**Balancing hoist on a light overhead crane**

**Who needs it and why**
- Assembly and machine-loading cells where one person places parts of up to 80 kg all shift.
- Pendant hoists are too slow and jerky for placing. The load must follow the operator's hand.

**Product**
- An electric balancing hoist with a hand grip and hook, on a light overhead crane that covers the cell.
- 200 a year.

**Performance**
- Payload 80 kg, including any gripper.
- Lift at least 3 m, at 35 m/min or more with full load.
- Hand force on the grip no more than 15 N. Hand force to travel with the load no more than 50 N.
- Hook coverage at least 3.5 m along the beams and 2.9 m across.
- The grip and hook turn without end.

**Site**
- Two parallel steel beams, 3.2 m apart, with bottom flanges 100 mm wide and 8 mm thick. No drilling or welding.
- From beam underside to raised hook: 2.1 m at most.
- Hoist body no longer than 700 mm across the bridge.
- Everything hung from the beams: 175 kg at most, without load.
- Single-phase 220 V, 900 W. No compressed air. IP54.

**Tools**
- Grippers have an M16 stud and a four-pin M12 plug for 24 V.

**Safety and service**
- EN 14492-2.
- The load stays up if power fails or stop is pressed. Lowering stops if the lifting line goes slack.
- One fitter can renew the lifting line with the hoist still on its bridge.

**Maker**
- A light-crane builder with a sheet-metal and machine shop.
- No more than eight dedicated tools (moulds, patterns, rolls, special cutters), plain knives aside.

# The design

**1. What the loads are**

The line carries 80 kg plus about 5 kg of handle and hook: 85 × 9.81 = 834 N. The worst case is a snagged load. The drive's torque limit is set to hold it to 1.6 times, or 1,334 N. What the spinning rotor adds in a snag at full speed must still be worked out. With about 39 kg of hoist and trolley, the bridge carries 124 kg, or 1,216 N, in normal work.

**2. Rope, not chain or air**

There is no compressed air, so an air balancer is out. A chain runs over a pocket wheel as a polygon, and the hand would feel each link at creeping speed. I use a 5 mm stainless wire rope on a grooved drum of 125 mm pitch diameter, 25 times the rope. Its wires add up to about 11 mm², so even the snagged 1,334 N is only 120 N/mm², under a tenth of a rope wire's strength. That leaves out bending over drum and exit rollers, from which the rope's life has yet to be calculated.

One drum turn is π × 125 = 393 mm, so a 3.5 m stroke takes 8.9 turns. Three dead turns remain before a plate that clamps the rope's end.

**3. Fitting the drive into 700 mm**

- Load torque at the drum is 834 N × 0.0625 m = 52 N m.
- A 750 W servo motor gives 2.4 N m at 3,000 rpm. Through 30:1 at 90% that is 64 N m at 100 rpm, or 39 m/min.
- Its spring brake holds 3.2 × 30 = 96 N m, 1.8 times the load. Whether it may also stop a load moving at full speed is to be settled with the motor's maker.

The reducer's ring and nose are 79 mm long. Outside the drum they would take the body from 636 to at least 715 mm, over the limit. So the reducer goes inside the drum.

Two planetary stages share one 80-tooth ring, module 0.8: (1 + 80/16) × (1 + 80/20) = 30. In the second stage each of four pins carries 64 / 0.020 / 4 = 800 N. On a bush of 8 × 20 mm that is 5 N/mm². Suns, carriers and ring are 42CrMo4; planets are case-hardened 16MnCr5.

The drum runs on a 6820 bearing on the reducer mount and a 6007 in the end shield. The output carrier is keyed to the drum cover and has no other bearing. That keeps it short, but makes the gears depend on the drum's alignment.

**4. Where the rope leaves**

The rope walks 53 mm along the drum. With one fixed exit 197 mm below the axis, the fleet angle would reach atan(26.7/197) = 7.7°. Instead the rope moves 27 mm between two grooved steel rollers, and the angle stays under 4°. The price is that the hook drifts 27 mm sideways over the stroke.

An acetal liner keeps slack turns in their grooves. A guide follows the groove and trips a final limit switch at each end.

**5. A handle that measures the hand**

A grip tube slides 19 mm each way on the load shaft, and a potentiometer reads it. Two opposed springs alone would leave a vague middle. Here each spring is caged and presses a washer on a rib in the tube. A ring on the shaft, as wide as the rib, lifts one washer at once.

The rate is 0.33 N/mm. The upper spring presses with 11.5 N and carries the grip's 4.4 N, so the grip returns with 7.1 N, rising by 19 × 0.33 to 13.4 N at the ends.

The load runs only through metal: M16 hook seat, shaft, ring load cell, core, two 6005 bearings, swivel housing, cap, rope block. The seat's 6 mm cross pin sees 1,334 / (2 × 28.3) = 24 N/mm² in double shear. The load cell stops a lift at 1.1 times rated load.

If the handle comes to rest and the rope goes slack, a spring drops the rope block 3 mm and a sensor stops lowering. The block slides in a soft lip seal in the cap, as grease alone would let splashes past. At the end of the drop the spring still presses with 2.5 mm × 2.8 N/mm = 7 N, so the seal must drag less than that. A slip ring lets the handle turn without end.

**6. A crane that one hand can push**

Travel motors would add mass, cables and controls. About 160 kg moves with the bridge; at an assumed 1.5% rolling resistance that is 24 N. So it is pushed.

All three rails share one roll-formed section, 105 × 60 × 3 mm, seam-welded from two equal halves. One set of rolls makes them all.

- Bridge: I is about 0.92 × 10⁶ mm⁴. With 1,216 N in the middle of 3.2 m it sags 4.3 mm, and 0.4 mm more under its own weight.
- Bending stress is 1,055 N m / 16,000 mm³ = 66 N/mm², and 91 N/mm² with a snagged rope.

A bridge fixed square to its runways jams when pushed from one end. This one hangs on a spherical bearing at each end, and the runways hang on M16 rods with ball washers. Clips grip the beam flanges, so nothing is drilled.

Runway buffers sit at the rail ends. On the bridge that would let the trolley run 350 mm past its support and nearly unload the other end. Set 350 mm in, they stop it 40 mm past.

**7. Keeping electrics away from the rope**

The drum's room is open at the rope exit. O-rings on both pilots and slit rubber inserts round the leads shut it off. Supply, filter, safety relay and controller stand under the short cover. Motor and finned drive lie under the long one, with a filter fan. The braking resistor uses the frame as its heat sink.

Mains comes along one runway and the bridge in 7 mm festoon cable on nine sliders. A coiled cable carries 24 V, CAN and two stop channels to the handle. If it breaks, the safety relay drops out.

**8. Making 200 a year**

Seven dedicated tools are spent where shape repays them:
- **Rails:** one set of rolls.
- **Centre frame:** A356 sand casting with one core. Walls are 6 mm, end walls 10 mm, draft 1.2°. A welded box would need its rope boss, ribs and cover lips added singly.
- **Two covers:** injection-moulded ABS V0, 3.5 mm thick, tapered to draw.
- **Cable slider:** moulded acetal.
- **Grip:** rubber cured on its tube.
- **Ring gear:** one broach.

The rest needs none:
- Handle shells and band are printed PA12, which saves three moulds.
- Plates, brackets and trays are laser cut, and folded where needed.
- Shafts, drum, housings and acetal guides are turned or milled.
- Foam and felt seals are cut from sheet with plain knives.
- Bought: motor, drive, bearings, load cell, slip ring, switches, buffers, hook set.

**9. Assembly and service**

1. Weld the rails, slide on the clamps and hang the runways. Roll in the bridge.
2. Build drum, shield, liner and guide as a cartridge and slide it into the frame. Slide the reducer in from the other end.
3. Fit motor, limit switches, collar, panel and tray. Lay in the leads and close the covers.
4. Build the handle from its core outward; plug in the slip ring before closing the head.
5. Bolt the lugs to the hoist, pin them to the trolley and roll it onto the bridge. Fit sliders, buffers, caps and the coiled cable, then pin the rope.

To renew the rope, take off the short cover and the collar and back out the lower limit switch. A ball-end key then reaches the clamp through a window in the liner.

**10. Check against the brief**

| Target | Verdict |
|---|---|
| 80 kg | Motor torque met: 52 N m needed, 64 N m rated. Gear life all shift isn't shown: the tooth flanks need a calculation with the suns' hardness and the drum's misalignment |
| Lift 3 m, 35 m/min | Met: 3.5 m, 39 m/min |
| Grip 15 N | To be tested: the springs ask 13.4 N at the ends, before friction |
| Push 50 N | To be tested; 24 N estimated |
| Coverage 3.5 × 2.9 m | Met: 3.9 × 3.28 m |
| Endless turning | Met: handle bearings, slip ring and hook swivel have no stop |
| Beams, no drilling | No drilling: met by clips. Fit open: their heels stand 112 − 2 × 6 = 100 mm apart, but a rolled 100 mm flange may be 4 mm wider (EN 10034), so the bolts must move out |
| Headroom 2.1 m | Met: 1.84 m to the hook's seat |
| Body 700 mm | Met: 636 mm with the fan's frame |
| 175 kg | Met by estimate: 157 kg, though I had budgeted 140 kg |
| 220 V, 900 W | To be tested; 834 N × 0.65 m/s = 540 W at the rope, so about 770 W at an assumed 70% overall, more while accelerating. The mains side is laid out for 12 A for seconds, so the drive needs a power limit that keeps the whole hoist to 900 W |
| IP54 | To be tested for the electrics' rooms; the drum's room is open at the rope; missed at the handle, where the grip neck slides in felt only. Before release the head's electrics, board and plugs included, must each be sealed to IP54, since a tight neck would trap air and stiffen the grip past 15 N. Still to be worked out are seals for the board's plugs and for the potentiometer's rod, which with all other friction may add only 15 − 13.4 = 1.6 N to the grip. The model still shows the head's electrics without their own seals. The slip ring needs one too: only the 6005 bearings part it from the open 1 mm gap under the swivel housing. The rope block's lip seal needs a test too: that it keeps splashes out, and that the slack spring still drops the block |
| M16 and M12 tool ends | Met: M16 thread 19 mm deep, four-pole M12 socket, 24 V fused at 0.5 A |
| EN 14492-2, stop, power loss, slack line | Provided for; to be tested |
| Rope renewal on the bridge | To be tried by one fitter |
| Eight tools | Met: seven, with the core box as part of the frame's pattern |

Balance also needs a test. I estimate that the loaded hoist's weight acts within 13 mm of the rail's middle, inside treads that reach 24 mm. The empty hoist must be checked too.

design.py (build123d, millimetres) builds the pieces and their assembly, and ends with product, the parts list, where each made piece names the folder of its shop programs. Its other words: bodies: what moves as one, the first standing still; joins: how the copies of a body hold; joints: a tree, each at 0 in the pose drawn; stops: copies that meet at the end of a range; loops: pins that close a linkage; couples: gears, screws, belts and cables; followers: pushed along until they touch; springs: their two ends; cables: drawn only; order: each copy with the way it comes from, and how far; show: about six seconds of the product at work; stands: false if it is held, hung or bolted down; mounted: what a wall, door or bench holds; carries: the load of its use; yearly: how many are made in a year; spec: the ratings, loads, sizes and flows of such a product; drives: what moves each axis; tools: tool points with their payload. Part 1 of 4:

FILE: design.py
"""Servo wire-rope balancing hoist, 80 kg, on a push trolley in a light enclosed-track crane."""

import functools
import math
from dataclasses import dataclass

from build123d import *


PITCH = {3: 0.5, 4: 0.7, 5: 0.8, 6: 1.0, 8: 1.25, 10: 1.5, 12: 1.75, 16: 2.0}
CLEAR = {3: 3.4, 4: 4.5, 5: 5.5, 6: 6.6, 8: 9, 10: 11, 16: 17}
ON = (Align.CENTER, Align.CENTER, Align.MIN)
UNDER = (Align.CENTER, Align.CENTER, Align.MAX)


def sin(a):
    return math.sin(math.radians(a))


def cos(a):
    return math.cos(math.radians(a))


def tan(a):
    return math.tan(math.radians(a))


def polar(r, a):
    return r * cos(a), r * sin(a)


def bolt_circle(d, n, first=0):
    return [polar(d / 2, first + 360 * k / n) for k in range(n)]


def facing(at, out):
    """A place whose z points along out."""
    return Plane(Vector(at), z_dir=out).location


@dataclass
class Turned:
    """A round piece along z from start. A step is (diameter, end) or, for a cone, (diameter, diameter, end)."""

    start: float
    outside: list
    inside: list = ()
    edge: float = 0.5

    @property
    def end(self):
        return self.outside[-1][-1]

    def line(self, steps, side):
        """The (r, z) corners of the outside (side 1) or the bore (-1), with the square edges chamfered."""
        points, z = [], self.start
        for k, step in enumerate(steps):
            r0, r1, z1 = step[0] / 2, step[-2] / 2, step[-1]
            rise = side * (r0 - steps[k - 1][-2] / 2) if k else math.inf
            fall = side * (r1 - steps[k + 1][0] / 2) if k + 1 < len(steps) else math.inf
            c0, c1 = (min(self.edge, max(h, 0)) if r0 else 0 for h in (rise, fall))
            slope = (r1 - r0) / (z1 - z)
            points += [(r0 - side * c0, z), (r0 + slope * c0, z + c0), (r1 - slope * c1, z1 - c1), (r1 - side * c1, z1)]
            z = z1
        return [p for k, p in enumerate(points) if k == 0 or math.dist(p, points[k - 1]) > 1e-6]

    def section(self):
        bore = self.line(self.inside or [(0, self.end)], -1)
        return Face(Wire.make_polygon([(r, 0, z) for r, z in self.line(self.outside, 1) + bore[::-1]]))


@dataclass
class Holes:
    """Like holes: their mouths and the way out of them. kind: drill, flat, ream or tap. sink: (diameter, depth) of a counterbore."""

    mouths: list
    out: tuple
    d: float
    depth: float
    kind: str = "drill"
    through: bool = False
    sink: tuple = None
    fine: float = None

    @property
    def pitch(self):
        return self.fine or PITCH[self.d]

    @property
    def core(self):
        """Diameter and depth of the drill that goes before a tap or reamer."""
        if self.kind == "tap":
            return round(self.d - self.pitch + 0.001, 1), self.depth + (0 if self.through else 3 * self.pitch)
        return round(self.d) - 0.2, self.depth + (0 if self.through else 1)

    def places(self, lift=0):
        return [facing(Vector(p) + Vector(self.out) * lift, self.out) for p in self.mouths]


def axial(points, z, way, *sizes, **more):
    return Holes([(x, y, z) for x, y in points], (0, 0, way), *sizes, **more)


def radial(r, angle, z, *sizes, **more):
    return Holes([(*polar(r, angle), z)], (*polar(1, angle), 0), *sizes, **more)


def drill(*patterns):
    """Cuts the holes in the piece that is being built; blind ones end in the drill's point."""
    tools = []
    for h in patterns:
        mouth = [(h.sink[0] / 2, 1), (h.sink[0] / 2, -h.sink[1]), (h.d / 2, -h.sink[1])] if h.sink else [(h.d / 2, 1)]
        side = [(0, 1), *mouth, (h.d / 2, -h.depth)]
        if h.kind in ("tap", "ream") and not h.through:
            side += [(h.core[0] / 2, -h.depth), (h.core[0] / 2, -h.core[1])]
        r, z = side[-1]
        side.append((0, z if h.through or h.kind == "flat" else z - r * tan(20)))
        tool = Solid.revolve(Face(Wire.make_polygon([(r, 0, z) for r, z in side])), 360, Axis.Z)
        tools += [tool.moved(place) for place in h.places()]
    if tools:
        add(tools, mode=Mode.SUBTRACT)


def outline(corners, plane=Plane.XY):
    """A face through corners (x, y) or (x, y, radius)."""
    with BuildSketch() as sketch:
        with BuildLine():
            Polyline(*[c[:2] for c in corners], close=True)
        make_face()
        for x, y, r in (c for c in corners if len(c) > 2):
            fillet(sketch.vertices().sort_by_distance((x, y))[0], r)
    face = sketch.face()
    return plane * (face if face.normal_at().Z > 0 else -face)


def rod(d, z0, z1, at=(0, 0), mode=Mode.ADD):
    with Locations((*at, z0)):
        Cylinder(d / 2, z1 - z0, align=ON, mode=mode)


def block(low, high, mode=Mode.ADD):
    with Locations(low):
        Box(*(b - a for a, b in zip(low, high)), align=Align.MIN, mode=mode)


def hexagon(flats, z):
    return outline([polar(flats / 2 / cos(30), 60 * k) for k in range(6)], Plane.XY.offset(z))


def bent_strip(path, t, radius, plane):
    """The section of a strip of thickness t along a centre line, with that inside radius at its bends."""
    ways = [(Vector(b) - Vector(a)).normalized() for a, b in zip(path, path[1:])]
    sides = {1: [], -1: []}
    for k, point in enumerate(path):
        a, b = ways[max(k - 1, 0)], ways[min(k, len(ways) - 1)]
        across, turn = Vector(-a.Y - b.Y, a.X + b.X) / (1 + a.dot(b)), a.cross(b).Z
        for side, corners in sides.items():
            p = Vector(point) + across * (side * t / 2)
            corners.append((p.X, p.Y, radius + t * (side * turn < 0)) if abs(turn) > 1e-6 else (p.X, p.Y))
    return outline(sides[1] + sides[-1][::-1], plane)


# ---------------------------------------------------------------- Main sizes. The rope hangs at x = y = 0
# z = 0 lies under the raised hook; the hall's floor is far below it
PAYLOAD = 80  # kg
LIFT = (-60, 3440)  # 3.5 m of stroke
ROPE_D, DRUM_PITCH_D, GROOVE_PITCH = 5, 125, 6
HANDLE_Z = 477
DRUM_Z = HANDLE_Z + 660
BRIDGE_Z = DRUM_Z + 300
RUNWAY_Z = BRIDGE_Z + 220
TROLLEY_Y, FAR_RUNWAY_Y = 40, 1250  # the bridge lies at x = 0, over the rope
SPAN = 3200
SKEW = 3
HANDLE_TURN, HOOK_TURN = -10, 18
GRIP_TRAVEL, SLACK_TRAVEL = 19, 3

# ---------------------------------------------------------------- Track and trolleys: x along the rail, z = 0 under it
RAIL_L = 4400
RAIL_H, RAIL_W, RAIL_T, RAIL_SLOT, RAIL_BEND = 105, 60, 3, 16, 3
RAIL_SIDE, RAIL_NECK, RAIL_FLARE = 53, 93, 11
RAIL_PATH = [
    (RAIL_SLOT / 2, RAIL_T / 2),
    ((RAIL_W - RAIL_T) / 2, RAIL_T / 2),
    ((RAIL_W - RAIL_T) / 2, RAIL_SIDE),
    (RAIL_T / 2, RAIL_SIDE + RAIL_W / 2 - RAIL_T),
    (RAIL_T / 2, RAIL_NECK),
    (RAIL_T / 2 + RAIL_FLARE, RAIL_NECK + RAIL_FLARE),
]
# A runway's buffers sit on its caps' bolts. The bridge's stand so far in that the load can't tip it; the festoon parks behind them
CAP_BOLT_IN, BUFFER_IN, BOLT_Z, BOLT_HOLE, WASHER_T = 40, 350, 32, 11, 2
SPACER_D, SPACER_WALL, SPACER_L = 14, 1.5, RAIL_W - 2 * RAIL_T - 0.4
BUFFER_D, BUFFER_L, BUFFER_STUD = 40, 50, 20  # gives 24 mm under a run-in at 1 m/s
STOP_BAR, STOP_FACE, STOP_L = 40, 28, RAIL_W - 2 * RAIL_T  # the cross bolt draws the rail's walls onto the buffer's block
STOP_HOLES = [Holes([(0, STOP_L / 2, 0)], (0, 1, 0), BOLT_HOLE, STOP_L, through=True), Holes([(-STOP_FACE, 0, 0)], (-1, 0, 0), 8, 25, "tap", True)]
ROOF_OUT = Vector(0, cos(45), sin(45))
ROOF_MID = (Vector(0, *RAIL_PATH[2]) + Vector(0, *RAIL_PATH[3]) + ROOF_OUT * RAIL_T) / 2
RAIL_BOND = Holes([(RAIL_L / 2 - 50, ROOF_MID.Y, ROOF_MID.Z)], tuple(ROOF_OUT), CLEAR[5], RAIL_T + 0.5, through=True)  # for the earth lug
CAP_T, CAP_BEND, CAP_EAR, CAP_EAR_Z = 2, 2, 55, (12, 50)
CAP_PATH = [(x, s * (RAIL_W + CAP_T) / 2) for s in (-1, 1) for x in (CAP_BEND + CAP_T / 2, -CAP_EAR)[::s]]
SUPPLY_BOX, GLAND_L = ((0, 36), (50, 56, 44)), 16  # middle on the end cap and size
CLAMP_L, CLAMP_W, CLAMP_Z, CLAMP_ROOF = 70, 48, (95, 130), 106
CLAMP_MOUTH = 2 * (RAIL_T / 2 + CLAMP_Z[0] - RAIL_NECK + RAIL_T / 2 / sin(45))
CLAMP_ROD = axial([(0, 0)], CLAMP_Z[1], 1, 16, CLAMP_Z[1] - CLAMP_ROOF, "tap", True)
CLAMP_LOCK = axial([(24, 0)], CLAMP_Z[1], 1, 8, CLAMP_Z[1] - CLAMP_ROOF, "tap", True)
LOCK_TIP_Z = RAIL_NECK + RAIL_T / 2 / sin(45) - RAIL_T / 2 + 3.4  # where the set screw's point seats in the flare
HANGER_PITCH, HANGERS = 1000, 5
HAT_T, HAT_BEND, HAT_W, HAT_H, HAT_SPAN, HAT_L, HAT_Z, HAT_BOLTS = 4, 4, 64, 55, 140, 70, 205, 112
# Each rod swings by 3 degrees on a greased DIN 6319 ball washer; the nut and rubber pad under the bracket only keep it from lifting
HAT_HOLE, HANGER_PAD_T, BALL_SEAT_H, BALL_WASHER_R, BALL_WASHER_H, BALL_CONE = 20, 4, 6.2, 22, 5.3, (26, 30)
HANGER_BALL_Z = BALL_SEAT_H - BALL_CONE[0] / 2 * tan(BALL_CONE[1]) + BALL_WASHER_R / cos(BALL_CONE[1])
BALL_WASHER_TOP = HANGER_BALL_Z - math.sqrt(BALL_WASHER_R**2 - (CLEAR[16] / 2) ** 2) + BALL_WASHER_H
BEAM_FLANGE_T, BEAM_CLIP_T = 8, 6  # the clips grip the flange of the site's beam
NUT_16_H, THIN_NUT_H = 14.8, 8
WHEEL_D, WHEELBASE, PLATE_T = 50, 170, 8
AXLE_Z = RAIL_T + WHEEL_D / 2 - 0.04  # the polyamide treads flatten a little under load
PIN_Z, PIN_PITCH, PIN_HOLE = -35, 55, 16.4
TROLLEY_HEEL, TROLLEY_CHIN, TROLLEY_TOP = 126, -13, 50
STRIKER, STRIKER_T, STRIKER_TAB, STRIKER_PLAY = (40, 36), 6, 16, 0.4  # welded on a tab at each end of the plate
TROLLEY_NOSE = TROLLEY_HEEL + STRIKER_T
TROLLEY_TAB = [(x, BOLT_Z + s * STRIKER_TAB / 2) for s in (-1, 1) for x in (TROLLEY_NOSE - 1, TROLLEY_HEEL)[::s]]
TROLLEY_HALF = [(75, -60, 15), (92, TROLLEY_CHIN, 5), (TROLLEY_HEEL, TROLLEY_CHIN, 5), *TROLLEY_TAB, (TROLLEY_HEEL, TROLLEY_TOP, 2)]
TROLLEY_SHAPE = TROLLEY_HALF + [(-x, *rest) for x, *rest in TROLLEY_HALF[::-1]]
# Two side rollers in windows of the plate run in the rail's slot
ROLLER_X, ROLLER_WINDOW, ROLLER_PIN_L = (-105, 105), (17.5, 10, 1), 28
ROLLER_Z = (RAIL_T - ROLLER_WINDOW[1]) / 2
SIDE_ROLLER = Turned(ROLLER_Z, [(RAIL_SLOT - 0.5, ROLLER_Z + ROLLER_WINDOW[1] - 0.5)])
SIDE_ROLLER_BORE = axial([(0, 0)], SIDE_ROLLER.end, 1, 4.1, SIDE_ROLLER.end - ROLLER_Z, "ream", True)
ROLLER_PINS = Holes([(x, TROLLEY_CHIN, 0) for x in ROLLER_X], (0, -1, 0), 4, ROLLER_PIN_L + 1, "flat")
BALL_BORE, BALL_D, BALL_W, BALL_RING_D, BALL_RING_W = 16, 25, 14, 30, 10  # seat: spherical plain bearing GE 16
BALL_SEAT = axial([(0, PIN_Z)], PLATE_T / 2, 1, BALL_RING_D - 0.03, PLATE_T, through=True)
PIN_HOLES = axial([(s * PIN_PITCH, PIN_Z) for s in (-1, 1)], PLATE_T / 2, 1, PIN_HOLE, PLATE_T, through=True)
AXLE_HOLES = axial([(s * WHEELBASE / 2, AXLE_Z) for s in (-1, 1)], PLATE_T / 2, 1, 12, PLATE_T, "ream", True)
TROLLEY_CLIP = axial([(76, -16)], -PLATE_T / 2, -1, 4, PLATE_T, "tap", True)
WHEEL_SEAT = 13  # from the plate's middle to each 6000 bearing
AXLE = Turned(-24.5, [(9.99, -WHEEL_SEAT), (12.04, WHEEL_SEAT), (9.99, 24.5)], edge=0.3)
AXLE_GROOVES = [(9.6, WHEEL_SEAT + 8, 1.1), (9.6, -WHEEL_SEAT - 9.1, 1.1)]  # DIN 471 10
WHEEL = Turned(-3, [(WHEEL_D, 12)], [(22, 0), (25.3, 12)], edge=1)
WHEEL_GROOVE = (25.92, 0, 8.05)  # seat: 6000, which snaps in behind the lip
PIN_GRIP, CLEVIS_GRIP = 21, 27
PIN = {grip: Turned(-grip - 6, [(15.95, 0), (22, 4)], edge=1) for grip in (PIN_GRIP, CLEVIS_GRIP)}
PIN_GROOVE = {grip: (12, -grip - 1.55, 1.35) for grip in PIN}  # DIN 6799 12
# The clevis is turned square to the bridge and held so by a lock nut on the clamp
CLEVIS_Z, CLEVIS = CLAMP_Z[1] + 13, Turned(-35, [(16, 0), (40, 60)], edge=1.3)
CLEVIS_RELIEF, CLEVIS_GAP, CLEVIS_ROOT = (13, -4, 4), BALL_W + 0.3, 13
CLEVIS_HOLE = radial(CLEVIS_GRIP / 2, 90, RUNWAY_Z + PIN_Z - BRIDGE_Z - CLEVIS_Z, 16.2, CLEVIS_GRIP, through=True)
LUG_T, LUG_BEND, LUG_L, LUG_FOOT, LUG_H, LUG_BOLTS, LUG_CORNERS = 6, 8, 170, 54, 135, (65, 38), (10, 20)
FESTOON_D = 7
SLIDER_L, SLIDER_EYE, SLIDER_PLAY, SLIDER_TOP = 20, -16, 0.6, 9
# The eye is slit, and a screw through its two ears draws it onto the cable
SLIDER_EYE_R, SLIDER_SLIT, SLIDER_EARS, SLIDER_SCREW_Z = 5.6, 2, 8, SLIDER_EYE - 10
SLIDER_HOLE = radial(SLIDER_EARS / 2, 90, SLIDER_SCREW_Z, CLEAR[3], SLIDER_EARS, through=True)
RUNWAY_SLIDERS, BRIDGE_SLIDERS = (1200, 1810, 2160), range(910, 2161, 250)  # from the rail's middle
BRIDGE_AT = 500  # from the far runway's middle

# ---------------------------------------------------------------- Actuator: z along the drum from the rope, x to the back, y up
ROPE_X = -DRUM_PITCH_D / 2
BEVEL = 33
SIDES = {"front": 180, "bevel": 180 + BEVEL, "bottom": 270, "back": 360, "top": 450}
CORNER_R = (34, 40, 50, 36, 36)  # after each side
# A section: its place, and the distance of each side from the drum's axis
FRAME_MID, FRAME_ENDS, FRAME_DRAFT, FRAME_WALL, BULKHEAD = (0, 145, 131, 149, 169, 147), (-128, 86), 1.2, 6, 10
SHORT_COVER = ((-130.7, 141, 124, 145, 165, 142), (-244, 137, 116, 139, 161, 138))
LONG_COVER = ((88.7, 142, 128, 111, 166, 139), (388, 132, 108, 70, 156, 126))
SHORT_END_R, LONG_END_R, COVER_WALL = 18, 30, 3.5
# The cast lips clear the covers, which sit on a milled pad under each screw
LIP_L, LIP_WALL, LIP_PLAY, LIP_PAD_W, PAD_PLAY, GASKET_T = 32, 8, 1.2, 14, 0.2, 4
# A filter fan in the long cover's end blows along drive, motor and resistor to a filter in its back; both snap into 92 mm cut-outs
FAN_AT, OUTLET_AT = (12, 40), ("back", 172, 7)
VENT_CUT, VENT_FRAME, VENT_DEPTH, VENT_WALL, FAN = 92, (109, 4), 19, 1.5, (80, 25)
BOSS_D, BOSS_Y, BOSS_FLOOR, BOSS_BORE = 110, -162, 18, 74
BOSS_HOLE = Holes([(ROPE_X, BOSS_Y, 0)], (0, -1, 0), BOSS_BORE, BOSS_FLOOR + 4, through=True)
PAD_Y, PAD_EDGE = 150, 0.5  # the milled pad under the lugs, and the chamfer round it
PAD = [(TROLLEY_Y + ROPE_X + s * LUG_L / 2, s * LUG_FOOT) for s in (-1, 1)]
RIB_X, RIB_W, RIB_Y = [TROLLEY_Y + ROPE_X + s * LUG_BOLTS[0] for s in (-1, 1)], 24, 130
LUG_TAPS = Holes([(x, PAD_Y, s * LUG_BOLTS[1]) for s in (-1, 1) for x in RIB_X], (0, 1, 0), 10, 17, "tap")
VENT_SEAT_Y = 143
VENT_TOP = Holes([(RIB_X[0], 147, -94)], (0, 1, 0), 12, 147 - RIB_Y, "tap", True, (22, 147 - VENT_SEAT_Y), 1.5)
VENT_LOW = Holes([(70, -149, -100)], (0, -1, 0), 12, 10, "tap", True, (22, 2.5), 1.5)
COLLAR_SCREWS = bolt_circle(92, 4, 45)
COLLAR_TAPS = Holes([(ROPE_X + x, BOSS_Y, z) for x, z in COLLAR_SCREWS], (0, -1, 0), 6, 12, "tap")
DUCTS = {"power": (128, 20), "signal": (128, -40)}
DUCT_D, INSERT_D = 24, 25.4  # the rubber between the leads is squeezed by an eighth of its section
# Each lead's place in its duct, and its diameter; the first of each duct ends in the drum's room
LEADS = {
    "power": {"mains": ((133, 24), 7), "drive": ((123, 25), 6), "brake": ((126, 13), 4), "fan": ((134, 15), 3)},
    "signal": {"handle": ((133, -36), 6), "bus": ((124, -34), 4), "torque off": ((133, -45), 4), "limit": ((123, -45), 4)},
}
DUCT_HOLES = [axial(DUCTS.values(), z, way, DUCT_D, BULKHEAD, through=True) for z, way in zip(FRAME_ENDS, (-1, 1))]
FRAME_EARTH = axial([(118, 70)], FRAME_ENDS[0], -1, 5, BULKHEAD, "tap", True)
SOCKET_TAPS = axial([(-22, -125), (28, -125)], FRAME_ENDS[1], 1, 16, BULKHEAD, "tap", True, fine=1.5)

# Two planetary stages in one ring: (1 + 80 / 16) x (1 + 80 / 20) = 30
MODULE, BACKLASH, RING_TEETH = 0.8, 0.06, 80
SUN_TEETH, PLANET_TEETH, PLANETS, BUSH_L, END_PLAY = (16, 20), (32, 30), (3, 4), (12, 20), 0.2
ORBITS = [bolt_circle(MODULE * (s + p), n) for s, p, n in zip(SUN_TEETH, PLANET_TEETH, PLANETS)]
STAGE_RATIO = [1 + RING_TEETH / s for s in SUN_TEETH]
RING_Z = (-41, 13)
CARRIER_TOP = RING_Z[1] - BUSH_L[0] - 2 * END_PLAY
CARRIER = Turned(CARRIER_TOP - 8, [(56, CARRIER_TOP)], [(10.8, CARRIER_TOP)], edge=0.3)
OUTPUT_TOP = CARRIER.start - BUSH_L[1] - 2 * END_PLAY
BUSH_Z = (CARRIER_TOP + END_PLAY, OUTPUT_TOP + END_PLAY)
PIN_TIGHT = 0.03
CARRIER_PINS = axial(ORBITS[0], CARRIER_TOP, 1, 8, 8, "ream", True)
SUN_HEX, SUN_TIGHT = 11, 0.04
SUN_1_TEETH = (CARRIER_TOP + END_PLAY, 14)
SUN_1 = Turned(SUN_1_TEETH[0], [(MODULE * (SUN_TEETH[0] + 2), 29), (16, 18.98, 32.5), (18.98, 62)], edge=0.3)  # the cone leads it through the seal
SUN_1_NECK = (10.4, SUN_1_TEETH[1], SUN_1.outside[0][1] - SUN_1_TEETH[1])  # where the hob runs out
SUN_2 = Turned(OUTPUT_TOP - 9, [(7.96, BUSH_Z[1]), (MODULE * (SUN_TEETH[1] + 2), CARRIER.start), (12.5, CARRIER_TOP)], edge=0.3)
PLANET = [Turned(0.3, [(MODULE * (z + 2), w - 0.3)], [(12, w - 0.3)], edge=0.3) for z, w in zip(PLANET_TEETH, BUSH_L)]
RING = Turned(RING_Z[0], [(89.92, RING_Z[1])], [(MODULE * (RING_TEETH - 2), RING_Z[1])])
RING_SCREWS, RING_DOWEL = bolt_circle(78, 6, 30), [(39, 0)]
RING_HOLES = [axial(RING_SCREWS, RING_Z[1], 1, CLEAR[5], RING_Z[1] - RING_Z[0], through=True), axial(RING_DOWEL, RING_Z[1], 1, 5.05, 9, "ream")]
# The output carrier is fast in the drum's cover and runs in the drum's two bearings
OUTPUT = Turned(-113, [(20, 21.98, -110), (21.98, -67), (24.98, OUTPUT_TOP - 12), (56, OUTPUT_TOP)])
OUTPUT_HOLES = [axial(ORBITS[1], OUTPUT_TOP, 1, 8, 12, "ream", True), axial([(0, 0)], OUTPUT_TOP, 1, 12, 12, "ream")]
# Each pin is pressed in flush with its carrier's back, on an anvil; the rest of it runs in a bush that closes to 8 H7 when pressed
PLANET_PIN = [Turned(0, [(8 + PIN_TIGHT, seat.depth), (7.96, seat.depth + run)], edge=0.6) for seat, run in zip((CARRIER_PINS, OUTPUT_HOLES[0]), BUSH_L)]
OUTPUT_TAP = axial([(0, 0)], OUTPUT.start, -1, 8, 18, "tap")
NOSE = Turned(-66, [(98, RING_Z[0] + 3)], [(26, -63), (40, RING_Z[0]), (90, RING_Z[0] + 3)])  # seat: seal 25x40x7
NOSE_HOLES = axial(RING_SCREWS, NOSE.start, -1, CLEAR[5], RING_Z[0] - NOSE.start, through=True, sink=(10, 9))
KEY_W, KEY_SEAT, KEY_WAY = 6, 3.5, 2.8  # DIN 6885
OUTPUT_KEY, SUN_KEY, MOTOR_KEY = (22, -90, 36), (19, 53, 14), (19, 78, 22)  # shaft, middle, length
MOTOR_Z, MOTOR_W, MOTOR_STACK = 98, 80, (105, 40, 28)  # 80 mm servo flange; motor, brake and encoder
COUPLING = Turned(44, [(38, 93)], [(19, 93)])
COUPLING_TAPS = [radial(19, 0, key[1], 5, 7.5, "tap", True) for key in (SUN_KEY, MOTOR_KEY)]
MOUNT_BORE, SHIELD_BORE, PILOT_PLAY = 106, 190, 0.08
MOUNT = Turned(
    RING_Z[1] - 3,
    [(98, 50), (98, 99.98, 56), (99.98, 71.5), (MOUNT_BORE - PILOT_PLAY, FRAME_ENDS[1]), (140, MOTOR_Z)],  # seat: a floating 6820
    [(90, RING_Z[1]), (22, 33), (30, 42), (60, MOTOR_Z - 4), (70, MOTOR_Z)],  # seats: seal 19x30x7, the motor's 70 pilot
)
PILOT_CORD, PILOT_GROOVE_W = 2.5, 3.4  # O-rings on both pilots shut the drum's room, which is open at the rope, from the electrics
MOUNT_SEAL = (MOUNT_BORE - 4, FRAME_ENDS[1] - 7, PILOT_GROOVE_W)
MOUNT_SCREWS, MOTOR_SCREWS = bolt_circle(124, 6, 30), bolt_circle(90, 4, 45)
MOUNT_BACK = [axial(MOUNT_SCREWS, MOTOR_Z, 1, CLEAR[6], MOTOR_Z - FRAME_ENDS[1], through=True), axial(MOTOR_SCREWS, MOTOR_Z, 1, 6, 14, "tap")]
MOUNT_FRONT = [axial(RING_SCREWS, RING_Z[1], -1, 5, 12, "tap"), axial(RING_DOWEL, RING_Z[1], -1, 5, 8, "ream")]
MOUNT_TAPS = axial(MOUNT_SCREWS, FRAME_ENDS[1], 1, 6, BULKHEAD, "tap", True)

# Drum, liner and rope guide
DRUM = Turned(-75, [(124, 47), (138, 71)], [(102, 53), (119, 58), (124.97, 71)])  # seat: 6820
GROOVE_R, GROOVE_ROOT, GROOVE_Z = 2.7, DRUM_PITCH_D - ROPE_D, (-60, 36)
RUN_OUT_D, RUN_OUT_SLOPE = GROOVE_ROOT - 0.4, 30  # the land between the turns slopes down into each run-out, and ends blunt
RUN_OUTS = [(RUN_OUT_D, z - GROOVE_PITCH / 2, GROOVE_PITCH) for z in GROOVE_Z]
LAND_ENDS = [(z + way * GROOVE_PITCH / 2, way) for z, way in zip(GROOVE_Z, (1, -1))]  # the foot of each slope, and the way it rises
ROPE_OFF, TURNS_WOUND = 12, 11.75  # where the rope leaves the drum, and the turns behind that place
DRUM_SCREWS = bolt_circle(113, 6)
DRUM_TAPS = axial(DRUM_SCREWS, DRUM.start, -1, 5, 9, "tap")
# Behind three dead turns, a grooved plate squeezes the rope's end by 0.8 onto a flat; a flat is its distance from the axis and its ends
ANCHOR_LAND, ANCHOR_BED = (59, DRUM.start - 1, RUN_OUTS[0][1]), (56, RUN_OUTS[0][1], -56)
ANCHOR, ANCHOR_Z, ANCHOR_GROOVE = (28, 5, 18), -65.5, 1.2
ANCHOR_TAPS = Holes([(x, -ANCHOR_LAND[0], -67.5) for x in (-6.5, 6.5)], (0, -1, 0), 5, 9, "tap", True)
ANCHOR_HOLES = Holes([(x, y - ANCHOR[1], z) for x, y, z in ANCHOR_TAPS.mouths], ANCHOR_TAPS.out, CLEAR[5], ANCHOR[1], through=True)
M5_SINK = 11.2  # ISO 10642
DRUM_COVER = Turned(-113.7, [(35, -100), (42, -84), (128, DRUM.start), (101.75, -71), (34, -67)], [(22, -67)])  # seat: 6007
DRUM_COVER_HOLES = axial(DRUM_SCREWS, -84, -1, CLEAR[5], 9, through=True)
LINER = Turned(-120, [(148, 44)], [(132, 44)], edge=1)
LINER_SCREWS = bolt_circle(140, 3)
# A window: its side, the distance of its floor from the axis, and its ends. The guide runs in the first. To change the rope,
# the collar comes off, the lower limit switch is backed out, and a ball-end key reaches the anchor through the second
LINER_WINDOWS = [(180, 54, -72, 36), (270, 36, -78, -48)]
LINER_TAPS = axial(LINER_SCREWS, LINER.start, -1, 4, 14, "tap")
SHIELD = Turned(-138, [(216, FRAME_ENDS[0]), (SHIELD_BORE - PILOT_PLAY, LINER.start), (131.7, -115), (80, -96)], [(62, -100), (56, -96)])
SHIELD_GROOVE = (65, -116.15, 2.15)  # DIN 472 62
SHIELD_SEAL = (SHIELD_BORE - 4, FRAME_ENDS[0] + 2.5, PILOT_GROOVE_W)
PILOTS, PILOT_LEAD_IN = list(zip((-1, 1), FRAME_ENDS, (SHIELD_BORE, MOUNT_BORE))), 1
SHIELD_SCREWS, PANEL_POSTS = bolt_circle(203, 6), bolt_circle(140, 4, 45)
GUIDE_RODS, LIMIT_AT = [(-82, 20), (-82, -20)], [(-83, 0)]
SHIELD_WEB = LINER.start - SHIELD.start
SHIELD_HOLES = [
    axial(SHIELD_SCREWS, SHIELD.start, -1, CLEAR[6], 10, through=True),
    axial(LINER_SCREWS, SHIELD.start, -1, CLEAR[4], SHIELD_WEB, through=True),
    axial(PANEL_POSTS, SHIELD.start, -1, 5, 10, "tap"),
    axial(GUIDE_RODS, SHIELD.start, -1, 6, SHIELD_WEB, "tap", True),
    axial(LIMIT_AT, SHIELD.start, -1, 12, SHIELD_WEB, "tap", True, fine=1),
]
SHIELD_TAPS = axial(SHIELD_SCREWS, FRAME_ENDS[0], -1, 6, BULKHEAD, "tap", True)
ROD_HOLES = axial(GUIDE_RODS, FRAME_ENDS[1], 1, 8.2, BULKHEAD, through=True)
LIMIT_TAP = axial(LIMIT_AT, FRAME_ENDS[1], 1, 12, BULKHEAD, "tap", True, fine=1)
GUIDE_ROD, GUIDE_ROD_RELIEF = Turned(-12, [(6, 0), (8, 199.5), (8, 4.5, 202)]), (4.6, -2, 2)
GUIDE_ROD_TOMMY = radial(4, 0, 190, 3, 8, through=True)
GUIDE_Z, GUIDE_FACE = (ROPE_OFF - 12, ROPE_OFF + 18), -67
GUIDE_SHAPE = [(GUIDE_FACE, 28, 2), (-90, 28, 6), (-90, -28, 6), (-72, -50, 4), (-56, -50, 2), (-56, -38, 2), (GUIDE_FACE, -38, 5.5)]
GUIDE_BORES = axial(GUIDE_RODS, GUIDE_Z[1], 1, 8.2, GUIDE_Z[1] - GUIDE_Z[0], through=True)
GUIDE_TARGETS = [axial(LIMIT_AT, z, way, 5, 13, "tap") for z, way in zip(GUIDE_Z, (-1, 1))]
GUIDE_FORK = (ROPE_D + 3, 13)  # it steers a slack rope, and clears a taut one at any fleet angle
GUIDE_PIN_L, GUIDE_PIN_ANGLE, GROOVE_CENTRE = 18, 7.5, GROOVE_ROOT / 2 + GROOVE_R
GUIDE_PINS = Holes(  # two round-ended pins run in the first empty turn of the groove
    [(GUIDE_FACE, GROOVE_CENTRE * sin(a), ROPE_OFF + GROOVE_PITCH * (1 - a / 360)) for a in (-GUIDE_PIN_ANGLE, GUIDE_PIN_ANGLE)],
    (1, 0, 0), ROPE_D, GUIDE_FACE + GROOVE_CENTRE * cos(GUIDE_PIN_ANGLE) + GUIDE_PIN_L - ROPE_D / 2, "flat",
)
DRUM_RANGE = [360 * mm / (math.pi * DRUM_PITCH_D) for mm in LIFT]
GUIDE_RANGE = [-GROOVE_PITCH * a / 360 for a in DRUM_RANGE[::-1]]
# The encoder ends the stroke. The final limit switches are screwed in until they open with the hook 30 mm past it; the coil has 110 mm
LIMIT_L, LIMIT_PLUNGER, LIMIT_GAP, TARGET_OUT = 65, 4, 0.2, 25

# Rope exit: z up from the underside of the frame's boss
COLLAR = Turned(-50, [(113, 0), (BOSS_BORE - 0.25, 4)], edge=1)
COLLAR_HOLES = axial(COLLAR_SCREWS, COLLAR.start, -1, CLEAR[6], 50, through=True, sink=(11, 20))
# The rope walks 53 mm along the drum and 27 mm between two steel rollers in the bush, so its fleet angle stays under 4 degrees
EXIT_WALK, EXIT_Z, EXIT_PLAY = 27, (-45, -25), 0.2
EXIT_BUSH, EXIT_SLOT, EXIT_MOUTH, EXIT_FLARE = (78, 26), (68, 10, 3), (56, 20), 3
ROPE_ROLLER, ROPE_ROLLER_HUB, ROPE_ROLLER_ROOT = (5, 17, 8), (8.5, 9.75), 15
ROPE_ROLLER_X, ROPE_ROLLER_Z = [s * (ROPE_ROLLER_ROOT + ROPE_D + EXIT_WALK) / 2 - EXIT_WALK / 2 for s in (1, -1)], sum(EXIT_Z) / 2
EXIT_PINS = Holes([(x, -EXIT_BUSH[1] / 2, ROPE_ROLLER_Z) for x in ROPE_ROLLER_X], (0, -1, 0), ROPE_ROLLER[0], EXIT_BUSH[1], "ream", True)
BUSH_DIMPLE = radial(EXIT_BUSH[1] / 2, -90, ROPE_ROLLER_Z, 6.1, 3.5, "flat")
COLLAR_LOCK = [radial(56.5, -90, ROPE_ROLLER_Z, CLEAR[6], 25), radial(31.5, -90, ROPE_ROLLER_Z, 6, 19, "tap", True)]
CLIP_EYE = (11, 0, 8.6)
COIL_R, COIL_D, COIL_TOP, COIL_FOOT, COIL_TURNS = 49, 7, DRUM_Z + BOSS_Y + COLLAR.start - CLIP_EYE[2], HANDLE_Z + 86, 26
COIL_CLIP = axial([(0, COIL_R - CLIP_EYE[0])], COLLAR.start, -1, 4, 10, "tap")

# Electrics under the covers: middle and size of each unit
SHEET_T, SHEET_BEND = 2, 2
PANEL_POST_L = 25
PANEL_Z = SHIELD.start - PANEL_POST_L - SHEET_T
PANEL_SHAPE = [(150, 128, 24), (-118, 128, 24), (-118, -10, 10), (-48, -118, 10), (150, -118, 25)]
PANEL_UNITS = {"supply": ((-2, 78.5), (82, 99, 30)), "filter": ((108, 82), (64, 50, 30)), "relay": ((100, -88), (76, 45, 30))}
CONTROLLER_AT, CONTROLLER, CONTROLLER_HOLES = (10, -6), (100, 64), [(x, y) for x in (-45, 45) for y in (-27, 27)]
EARTH_AT, LOCK_WASHER_T, EARTH_LUG_T, EARTH_LUG_L = (88, 25), 0.6, 0.8, 18
CONTROLLER_PLUGS = {"supply": (22, 25), "brake": (-2, 25), "drive": (-26, 25), "handle": (-22, -25), "relay": (6, -25), "upper limit": (30, -25), "lower limit": (40, 0), "fan": (-42, 0)}
TRAY_Y, TRAY_END, TRAY_TOP, TRAY_SIDE_FROM, TRAY_EARS = 56, 320, 95, 124, [(-120, -88), (108, 140)]
TRAY_TAPS = axial([((a + b) / 2, 84) for a, b in TRAY_EARS], FRAME_ENDS[1], 1, 6, BULKHEAD, "tap", True)
TRAY_EAR_HOLES = Holes(TRAY_TAPS.mouths, (0, 0, -1), CLEAR[6], SHEET_T, through=True)
TRAY_UNITS, DRIVE_FIN_H = {"drive": ((0, 225), (160, 170, 64))}, 16
# The braking resistor lies on a milled flat of the frame, which is its heat sink; the frame's lip shields the cover from it
RESISTOR_AT, RESISTOR, RESISTOR_TAB = (10, 101), (165, 40, 20), (15, 3)
RESISTOR_TAPS = axial([(RESISTOR_AT[0] + s * (RESISTOR[0] - RESISTOR_TAB[0]) / 2, RESISTOR_AT[1]) for s in (-1, 1)], FRAME_ENDS[1], 1, 4, BULKHEAD, "tap", True)
PLUG_H = 8
UNIT_PLUGS = {  # the keyed plugs: x and y on top of a unit of the panel, y and z on the back of the drive
    "filter": {"mains": (131, 90), "drive": (118, 72), "supply": (85, 95), "panel earth": (85, 66), "frame earth": (101, 66)},
    "supply": {"mains": (25, 95), "controller": (-20, 60)},
    "relay": {"controller": (72, -85), "drive": (128, -90)},
    "drive": {"mains": (99, 158), "bus": (84, 165), "torque off": (84, 181), "resistor": (114, 152), "motor": (92, 258), "encoder": (85, 274)},
}
TRAY_WAYS, TRAY_WAY_D = [(115, 165), (115, 265)], 30

# ---------------------------------------------------------------- Handle: z up from the top of its head, x toward the display
# A section of the head: z, back, front, half width, radius of the front corners
UPPER_SHELL = [(-50, 53, 76, 56, 36), (-27, 51, 66, 54, 41), (-6, 48, 58, 50, 45), (0, 46, 54, 48, 44)]
BAND = [(-103, 55, 79, 58, 36), (-95, 57, 82, 60, 36), (-76, 59, 83, 62, 36), (-58, 57, 82, 60, 36), (-50, 55, 79, 58, 36)]
LOWER_SHELL = [(-124, 46, 62, 47, 34), (-119, 50, 69, 51, 35), (-111, 52, 74, 55, 36), (-103, 53, 76, 56, 36)]
SHELL_WALL, SHELL_LIP, SHELL_PLAY = 3, (51.5, 74, 54, 35), 0.5
BAND_REBATE, BAND_LEDGE, BAND_GASKET_T = 5, 3, 3  # each shell's lip squeezes the foam on a ledge by a third
CORE_SEAL_GROOVE = (49.4, -6, 1.55, 55)  # O-ring 50x2
WIPER, WIPER_Z = (65.9, 72.6, 2), -122  # bore, outside and thickness of the soft felt round the grip's neck
FASCIA_X, FASCIA_Z, BUTTON_Y, WINDOW = 80, -76, 31, (34, 16)
STOP_X, STOP_Z, STOP_SEAT_D, RECESS_X, RECESS_Y, RECESS = 68, -27, 31, 14, 45, (48, 26)
HAND_SENSOR_AT = (48, -18)
SHELL_VENT = Holes([(32, -LOWER_SHELL[2][3], LOWER_SHELL[2][0])], (0, -cos(18), -sin(18)), 4.5, 5, through=True, sink=(7.5, 0.8))
PANEL_SEAL_T, PANEL_SEAL_GAP = 1, 0.8  # rubber washers under the heads of the buttons, socket and sensor
DECK_Z, DECK_R, DECK_TAB_X, DECK_TAB_W, DECK_TAB_END = -56, 47, 38, 60, -106
POSTS, POST_D, POST_L, POT_AT = [polar(41, a) for a in (65, 140, 220, 295)], 6, 65, (-38, 0)
DECK_WAYS, DECK_WAY_D = [(-2, 38), (-2, -38)], 12
HANDLE_BOARD, HANDLE_BOARD_Z, HANDLE_BOARD_HOLES = (64, 46), -82, [(x, y) for x in (-23, 23) for y in (-17, 12)]
HANDLE_PLUGS = {"link": (12, 18), "stop": (0, 18), "cell": (-12, 18), "tool": (26, 3), "grip": (-26, 3), "float": (26, -8), "menu": (-26, -8), "hand": (-11, -18), "display": (8, -18)}
CELL_H, CELL_HUB, CELL_SCREWS = 20, 5, bolt_circle(47, 6, 30)
SWIVEL_BEARINGS = (7, 20)  # 6005
CORE = Turned(DECK_Z + SHEET_T, [(58, -6), (30, SWIVEL_BEARINGS[0]), (25, 42)], [(36, -20), (12, 42)], edge=1)
CORE_RELIEF = (22.6, 29, 3)  # under M25x1.5 for a KMK 5 nut
SHELL_SCREWS = bolt_circle(41, 3)
CORE_HOLES = [axial(CELL_SCREWS, CORE.start, -1, 4, 10, "tap"), axial(SHELL_SCREWS, -6, 1, 3, 7, "tap")]
CORE_WAY = radial(29, 90, -32, 12, 13, through=True)
SWIVEL = Turned(1, [(94, 79, 92)], [(41, SWIVEL_BEARINGS[0]), (47, 46), (56, 92)])
CAP_SCREWS = bolt_circle(67, 4, 45)
SWIVEL_TAPS = axial(CAP_SCREWS, SWIVEL.end, 1, 5, 13, "tap")
RETAINER_LOCKS = [radial(44, a, 37, 5, 21, "tap", True) for a in (30, 150)]
SWIVEL_SOCKET = radial(43, 90, 64, 12, 16, "tap", True, (18, 3), 1)
SWIVEL_CLIP = radial(42, 180, COIL_FOOT - HANDLE_Z - CLIP_EYE[0], 4, 15, "tap", True, (14, 1.6))
RETAINER = Turned(32, [(46.88, 48)], [(41, 44), (14, 48)])
SLIP_RING_SCREWS, SLACK_SWITCH_AT, SLACK_SWITCH = [(-11, 0), (11, 0)], (0, -15), (10, 10, 29)
SLACK_SCREWS = [(x, SLACK_SWITCH_AT[1]) for x in (-8.5, 8.5)]
ROTOR_D, ROTOR_SLEEVE = 7, (6.75, 12.6, 10)  # the sleeve is a push fit in the core, which turns the slip ring
RETAINER_TAPS = [axial(points, RETAINER.end, 1, 3, 4, "tap", True) for points in (SLIP_RING_SCREWS, SLACK_SCREWS)]
SWIVEL_CAP = Turned(89, [(55.85, SWIVEL.end), (79, 101), (48, 42, 116)], [(31, 104), (22, 111.5), (28, 116)])  # seat: lip seal 22x28x4
SWIVEL_CAP_HOLES = [axial(CAP_SCREWS, 101, 1, CLEAR[5], 9, through=True), axial([(20.5, 0)], SWIVEL_CAP.start, -1, 4 - PIN_TIGHT, 7, "ream")]
ROPE_BLOCK = Turned(81, [(52, SWIVEL_CAP.start), (21.92, 150)])
ROPE_SLOT, ROPE_SLOT_Z, ROPE_PIN_Z = 6.4, 128, 138
ROPE_BLOCK_HOLES = [axial([(20.5, 0)], ROPE_BLOCK.start, -1, 4.2, 8, through=True), radial(11, 90, ROPE_PIN_Z, 8.05, 22, "ream", True)]
SLEEVE = Turned(SWIVEL_CAP.end + SLACK_TRAVEL, [(36, 165), (36, 24, 225)], [(22, ROPE_BLOCK.end), (20, 225)])
SLEEVE_LOCK = radial(18, 0, 125, 3, 7.5, "tap", True)
NECK = Turned(-153, [(42, 66, -143), (66, -100)], [(32, -118), (17.2, -100)])  # its barrel fills the wiper over the whole stroke
NECK_LOCK_AT = [(a, -131.5) for a in (0, 120, 240)]
NECK_LOCKS, TUBE_DIMPLES = [radial(33, *p, 4, 17.5, "tap", True) for p in NECK_LOCK_AT], [radial(16, *p, 4.2, 1.8, "flat") for p in NECK_LOCK_AT]
DRIVER_SCREWS, DRIVER_T, DRIVER_BORE = bolt_circle(50, 3), 3, 32
M3_SINK = 6.72  # ISO 10642
DRIVER_HOLES = [axial(DRIVER_SCREWS, DRIVER_T, 1, CLEAR[3], DRIVER_T, through=True), axial([POT_AT], 0, -1, CLEAR[3], DRIVER_T, through=True)]
NECK_TAPS = axial(DRIVER_SCREWS, NECK.end, 1, 3, 9, "tap")
# The seat is pinned on the shaft's plain end; the hook's stud is screwed into it and held by a lock nut
SEAT, SEAT_SPIGOT, STUD_L = Turned(-290, [(28, -247)], edge=1), 22, 26
HOOK_Z = SEAT.start - THIN_NUT_H
SEAT_BORE = axial([(0, 0)], SEAT.end, 1, 16, SEAT_SPIGOT + 1, "ream")
SEAT_TAP = axial([(0, 0)], SEAT.start, -1, 16, 19, "tap", True)  # the M16 tool end
SEAT_PIN, SHAFT_PIN = (radial(r, 0, SEAT.end - 12, 6, 2 * r, "ream", True) for r in (14, 8))
BUSH_FOOT = SEAT.end + GRIP_TRAVEL
TUBE_GROOVE = (29.2, BUSH_FOOT + 2, 1.3)  # bore snap ring SB 28
GRIP_BUSH = Turned(BUSH_FOOT, [(24, sum(TUBE_GROOVE[1:])), (27.9, BUSH_FOOT + 12)], [(17.2, BUSH_FOOT + 12)], edge=0.3)
# Both springs are caged in the grip, each pressing a washer on the tube's rib. The ring on the shaft is as wide as the rib and lifts
# one washer as soon as the grip moves, so the grip returns to the middle with 7 N from either side
SPRING_MID, CENTRING_WASHER = (GRIP_BUSH.end + NECK.inside[0][1]) / 2, (17.4, 25.6, 1.5)
SPRING_RING = Turned(SPRING_MID - 3.5, [(22, SPRING_MID + 3.5)], [(17.1, SPRING_MID + 3.5)], edge=0.3)
RING_PIN = radial(11, 0, SPRING_MID, 3, 22, through=True)
TUBE_BORE = [(29.6, BUSH_FOOT), (28, GRIP_BUSH.end), (26, SPRING_RING.start), (22.6, SPRING_RING.end), (26, NECK.inside[0][1])]
TUBE = Turned(-273, [(31.9, NECK.inside[0][1])], TUBE_BORE, edge=0.3)
SHAFT = Turned(SEAT.end - SEAT_SPIGOT, [(15.95, SEAT.end), (17, DECK_Z - CELL_H - CELL_HUB), (16, DECK_Z + 11)], edge=1)  # M16x1.5 above
SHAFT_RELIEF = (13.7, SHAFT.outside[1][1], 3)  # DIN 76
GRIP_SIDE = [(20, NECK.start), (21, -195), (19, -248)]
GRIP_FOOT = [(23, -259), (40, -266), (41, -269), (38, TUBE.start + 0.5)]
# Springs: wire, outside, active coils, free and fitted length. The upper one also carries the grip's 4 N
SPRING_SEATS = (SPRING_RING.end + CENTRING_WASHER[2], SPRING_RING.start - CENTRING_WASHER[2])
UPPER_SPRING = (1.3, 22, 10, 79, TUBE.end - SPRING_SEATS[0])
LOWER_SPRING = (1.3, 22, 10, 52, SPRING_SEATS[1] - GRIP_BUSH.end)
SLACK_SPRING = (2, 29, 3, 20.5, 15)


# ================================================================ Track and trolleys
def groove(d, z, width, outside=80):
    """Cuts a ring groove between two diameters."""
    low, high = sorted((d, outside))
    revolve(Turned(z, [(high, z + width)], [(low, z + width)], 0).section(), Axis.Z, mode=Mode.SUBTRACT)


def turned(shape, *holes):
    with BuildPart() as part:
        revolve(shape.section(), Axis.Z)
        drill(*holes)
    return part.part


def rail_half(*bolts):
    with BuildPart() as part:
        extrude(bent_strip(RAIL_PATH, RAIL_T, RAIL_BEND, Plane.YZ), RAIL_L / 2, both=True)
        spots = [(s * (RAIL_L / 2 - x), RAIL_W / 2, BOLT_Z) for s in (-1, 1) for x in bolts]
        drill(Holes(spots, (0, 1, 0), BOLT_HOLE, RAIL_T, through=True), RAIL_BOND)
    return part.part


def make_runway_half():
    return rail_half(CAP_BOLT_IN)


def make_bridge_half():
    return rail_half(CAP_BOLT_IN, BUFFER_IN)


def cap_face():
    half = [(RAIL_W / 2 - 5, 0, 3), (RAIL_W / 2 - 5, RAIL_SIDE + 7, 5), (14, RAIL_NECK - 5, 5), (14, RAIL_H, 5)]
    return half + [(-y, z, r) for y, z, r in half[::-1]]


def make_end_cap():
    with BuildPart() as part:
        extrude(bent_strip(CAP_PATH, CAP_T, CAP_BEND, Plane.XY.offset(CAP_EAR_Z[0])), CAP_EAR_Z[1] - CAP_EAR_Z[0])
        extrude(outline(cap_face(), Plane.YZ.offset(CAP_BEND)), CAP_T)
        drill(Holes([(-CAP_BOLT_IN, RAIL_W, BOLT_Z)], (0, 1, 0), BOLT_HOLE, 2 * RAIL_W, through=True))
        drill(Holes([(CAP_BEND + CAP_T, y, z) for y, z in unit_screws(*SUPPLY_BOX)], (1, 0, 0), CLEAR[4], CAP_T, through=True))
    return part.part


def make_buffer():
    return turned(Turned(-BUFFER_STUD, [(8, 0), (BUFFER_D, BUFFER_L)], edge=1))


def make_stop_block():
    with BuildPart() as part:
        block((-STOP_FACE, -STOP_L / 2, -STOP_BAR / 2), (STOP_BAR - STOP_FACE, STOP_L / 2, STOP_BAR / 2))
        drill(*STOP_HOLES)
    return part.part


def make_rail_spacer():
    return turned(Turned(-SPACER_L / 2, [(SPACER_D, SPACER_L / 2)], [(SPACER_D - 2 * SPACER_WALL, SPACER_L / 2)], 0))


def make_track_clamp():
    mouth, roof = CLAMP_MOUTH / 2, CLAMP_MOUTH / 2 + CLAMP_ROOF - CLAMP_Z[0]
    with BuildPart() as part:
        with BuildSketch(Plane.XY.offset(CLAMP_Z[0])):
            Rectangle(CLAMP_L, CLAMP_W)
        extrude(amount=CLAMP_Z[1] - CLAMP_Z[0])
        dovetail = [(-mouth, CLAMP_Z[0]), (mouth, CLAMP_Z[0]), (roof, CLAMP_ROOF), (-roof, CLAMP_ROOF)]
        extrude(outline(dovetail, Plane.YZ), CLAMP_L, both=True, mode=Mode.SUBTRACT)
        drill(CLAMP_ROD, CLAMP_LOCK)
    return part.part


def hat_path():
    half = [((HAT_W - HAT_T) / 2, HAT_T / 2), ((HAT_W - HAT_T) / 2, HAT_H - HAT_T / 2), (HAT_SPAN / 2, HAT_H - HAT_T / 2)]
    return [(-y, z) for y, z in half[::-1]] + half


def make_hanger_bracket():
    with BuildPart() as part:
        extrude(bent_strip(hat_path(), HAT_T, HAT_BEND, Plane.YZ), HAT_L / 2, both=True)
        drill(axial([(0, 0)], HAT_T, 1, HAT_HOLE, HAT_T, through=True))
        drill(axial([(0, s * HAT_BOLTS / 2) for s in (-1, 1)], HAT_H, 1, CLEAR[10], HAT_T, through=True))
    return part.part


def make_ball_seat():
    mouth, slope = BALL_CONE
    return turned(Turned(0, [(30, BALL_SEAT_H)], [(19, BALL_SEAT_H - (mouth - 19) / 2 * tan(slope)), (19, mouth, BALL_SEAT_H)], 0))


def make_ball_washer():
    with BuildPart() as part:
        with Locations((0, 0, HANGER_BALL_Z)):
            Sphere(BALL_WASHER_R)
        add(make_ring(CLEAR[16], 30, BALL_WASHER_TOP), mode=Mode.INTERSECT)
    return part.part


def make_beam_clip():
    """Its heel stands on the bracket; its nose points to -y, over the beam's flange."""
    top = BEAM_FLANGE_T + BEAM_CLIP_T
    with BuildPart() as part:
        side = [(-6, 0), (14, 0), (14, top, 3), (-22, top, 4), (-22, BEAM_FLANGE_T), (-6, BEAM_FLANGE_T)]
        extrude(outline(side, Plane.YZ), 16, both=True)
        drill(axial([(0, 0)], top, 1, CLEAR[10], top, through=True))
    return part.part

def trolley_plan():
    with BuildSketch() as plan:
        add(outline(TROLLEY_SHAPE))
        with Locations(*((x, RAIL_T / 2) for x in ROLLER_X)):
            RectangleRounded(*ROLLER_WINDOW, mode=Mode.SUBTRACT)
    return plan.face()


def make_trolley_plate():
    with BuildPart() as part:
        extrude(trolley_plan(), PLATE_T / 2, both=True)
        drill(AXLE_HOLES, TROLLEY_CLIP, PIN_HOLES, BALL_SEAT, ROLLER_PINS)
    return part.part


def make_striker():
    with BuildPart() as part:
        with BuildSketch():
            RectangleRounded(*STRIKER, 5)
            Rectangle(PLATE_T + STRIKER_PLAY, STRIKER_TAB + STRIKER_PLAY, mode=Mode.SUBTRACT)
        extrude(amount=STRIKER_T)
    return part.part


def make_side_roller():
    return turned(SIDE_ROLLER, SIDE_ROLLER_BORE)


def make_ball_inner_ring():
    with BuildPart() as part:
        Sphere(BALL_D / 2)
        Cylinder(BALL_D, BALL_W, mode=Mode.INTERSECT)
        Cylinder(BALL_BORE / 2, BALL_W, mode=Mode.SUBTRACT)
    return part.part


def make_ball_outer_ring():
    with BuildPart() as part:
        revolve(Turned(-BALL_RING_W / 2, [(BALL_RING_D, BALL_RING_W / 2)]).section(), Axis.Z)
        Sphere(BALL_D / 2 + 0.03, mode=Mode.SUBTRACT)
    return part.part


def make_axle():
    with BuildPart() as part:
        revolve(AXLE.section(), Axis.Z)
        for sizes in AXLE_GROOVES:
            groove(*sizes)
    return part.part


def make_wheel():
    with BuildPart() as part:
        revolve(WHEEL.section(), Axis.Z)
        groove(*WHEEL_GROOVE, 20)
    return part.part


def headed_pin(grip):
    with BuildPart() as part:
        revolve(PIN[grip].section(), Axis.Z)
        groove(*PIN_GROOVE[grip])
    return part.part


def make_suspension_pin():
    return headed_pin(PIN_GRIP)


def make_bridge_pin():
    return headed_pin(CLEVIS_GRIP)


def make_bridge_clevis():
    with BuildPart() as part:
        revolve(CLEVIS.section(), Axis.Z)
        groove(*CLEVIS_RELIEF)
        for y0, y1 in ((-30, -CLEVIS_GRIP / 2), (-CLEVIS_GAP / 2, CLEVIS_GAP / 2), (CLEVIS_GRIP / 2, 30)):
            block((-30, y0, CLEVIS_ROOT), (30, y1, CLEVIS.end), Mode.SUBTRACT)
        drill(CLEVIS_HOLE)
    return part.part


LUG_PATH = [(LUG_FOOT, LUG_T / 2), ((PIN_GRIP - LUG_T) / 2, LUG_T / 2), ((PIN_GRIP - LUG_T) / 2, LUG_H)]
LUG_PIN_Z = BRIDGE_Z + PIN_Z - DRUM_Z - PAD_Y


def make_suspension_lug():
    with BuildPart() as part:
        extrude(bent_strip(LUG_PATH, LUG_T, LUG_BEND, Plane.YZ), LUG_L / 2, both=True)
        fillet(part.edges().filter_by(Axis.Y).group_by(Axis.Z)[-1], LUG_CORNERS[1])
        fillet(part.edges().filter_by(Axis.Z).group_by(Axis.Y)[-1], LUG_CORNERS[0])
        drill(axial([(s * LUG_BOLTS[0], LUG_BOLTS[1]) for s in (-1, 1)], LUG_T, 1, CLEAR[10], LUG_T, through=True))
        drill(Holes([(s * PIN_PITCH, PIN_GRIP / 2, LUG_PIN_Z) for s in (-1, 1)], (0, 1, 0), PIN_HOLE, LUG_T, through=True))
    return part.part


def slider_moulding():
    stem, under, end, foot = RAIL_SLOT / 2 - SLIDER_PLAY, -SLIDER_PLAY, SLIDER_L / 2, SLIDER_SCREW_Z - 4
    eye = [(SLIDER_EYE_R, SLIDER_EYE - 2, 4), (SLIDER_EYE_R, SLIDER_EYE + 5), (stem, SLIDER_EYE + 8)]
    runner = [(stem, under - 3), (16, under - 3, 1), (16, under), (stem, under), (stem, RAIL_T), (22, RAIL_T, 1), (22, 6, 1), (stem, 6), (stem, SLIDER_TOP, 1)]
    half = [(SLIDER_SLIT / 2, SLIDER_EYE), (SLIDER_SLIT / 2, foot), (SLIDER_EARS / 2, foot, 1), (SLIDER_EARS / 2, SLIDER_EYE - 5), *eye, *runner]
    flared = Turned(0, [(FESTOON_D, FESTOON_D + 0.2, end - 4), (FESTOON_D + 0.2, FESTOON_D + 3, end)], edge=0)
    with BuildPart() as part:
        with BuildSketch(Plane.YZ):
            add(outline(half + [(-y, *rest) for y, *rest in half[::-1]]))
            with Locations((0, -2)):
                RectangleRounded(2 * stem - 5, 17, 2, mode=Mode.SUBTRACT)
        extrude(amount=end, both=True, taper=0.6)
        with Locations(*(facing((0, 0, SLIDER_EYE), (s, 0, 0)) for s in (-1, 1))):
            add(turned(flared), mode=Mode.SUBTRACT)
    return part.part


def make_cable_slider():
    with BuildPart() as part:
        add(slider_moulding())
        drill(SLIDER_HOLE)
    return part.part


# ================================================================ Actuator housing
def section_at(sections, z):
    a, b = sections
    return tuple(u + (v - u) * (z - a[0]) / (b[0] - a[0]) for u, v in zip(a, b))


def corners_of(section, inset):
    """Where each side meets the next."""
    lines = [(a, d - inset) for a, d in zip(SIDES.values(), section[1:])]
    pairs = zip(lines, lines[1:] + lines[:1])
    return [Vector((d * sin(b) - e * sin(a)) / sin(b - a), (e * cos(a) - d * cos(b)) / sin(b - a), section[0]) for (a, d), (b, e) in pairs]


@functools.cache
def hull(sections, z0, z1, inset=0, end_radius=0):
    """The housing's five-sided body from z0 to z1, inset from the skin, with its edge at z1 rounded."""
    near, far = (corners_of(section_at(sections, z), inset) for z in (z0, z1))
    with BuildPart() as part:
        loft([Face(Wire.make_polygon(near)), Face(Wire.make_polygon(far))], ruled=True)
        for a, b, r in zip(near, far, CORNER_R):
            fillet(part.edges().sort_by_distance((a + b) / 2)[0], r - inset)
        if end_radius:
            fillet(part.faces().sort_by(Axis.Z)[-1 if z1 > z0 else 0].edges(), end_radius)
    return part.part


def wall_holes(sections, spots, *sizes, inset=0, **more):
    """Holes square to the housing's sides. A spot: the side, z, and the height y."""
    found = []
    for side, z, y in spots:
        k, a = list(SIDES).index(side) + 1, SIDES[side]
        d = section_at(sections, z)[k]
        out = Vector(cos(a), sin(a), d - section_at(sections, z + 1)[k]).normalized()
        found.append(Holes([tuple(Vector((d - y * sin(a)) / cos(a), y, z) - out * inset)], tuple(out), *sizes, **more))
    return found


FRAME_HALVES = [(FRAME_MID, (z, *(d - abs(z) * tan(FRAME_DRAFT) for d in FRAME_MID[1:]))) for z in FRAME_ENDS]
SHORT_SCREWS = [("front", -147, 91), ("bevel", -147, -85), ("back", -147, 91), ("back", -147, -60)]
LONG_SCREWS = [(side, 108, y) for side in ("front", "back") for y in (69, 0)]
TRAY_SCREWS = [(side, z, 85) for side in ("front", "back") for z in (137, 300)]
LIP_TAPS = [
    *wall_holes(SHORT_COVER, SHORT_SCREWS, 5, LIP_WALL + 0.5, "tap", True, inset=COVER_WALL + PAD_PLAY),
    *wall_holes(LONG_COVER, LONG_SCREWS, 5, LIP_WALL + 0.5, "tap", True, inset=COVER_WALL + PAD_PLAY),
]
SHORT_HOLES = wall_holes(SHORT_COVER, SHORT_SCREWS, CLEAR[5], COVER_WALL + 0.5, through=True)
LONG_HOLES = [h for spots, d in ((LONG_SCREWS, CLEAR[5]), (TRAY_SCREWS, 7)) for h in wall_holes(LONG_COVER, spots, d, COVER_WALL + 0.5, through=True)]
TRAY_NUTS = wall_holes(LONG_COVER, TRAY_SCREWS, 6.4, SHEET_T + 0.5, through=True, inset=COVER_WALL + PAD_PLAY)
TOW_TAP = wall_holes(FRAME_HALVES[1], [("back", 79, 95)], 4, 10, "tap")[0]
BOND_TAP = wall_holes(FRAME_HALVES[1], [("front", 80, 103)], 5, 10, "tap")[0]  # where the earth is tested from outside
OUTLET = wall_holes(LONG_COVER, [OUTLET_AT], VENT_CUT, COVER_WALL)[0]
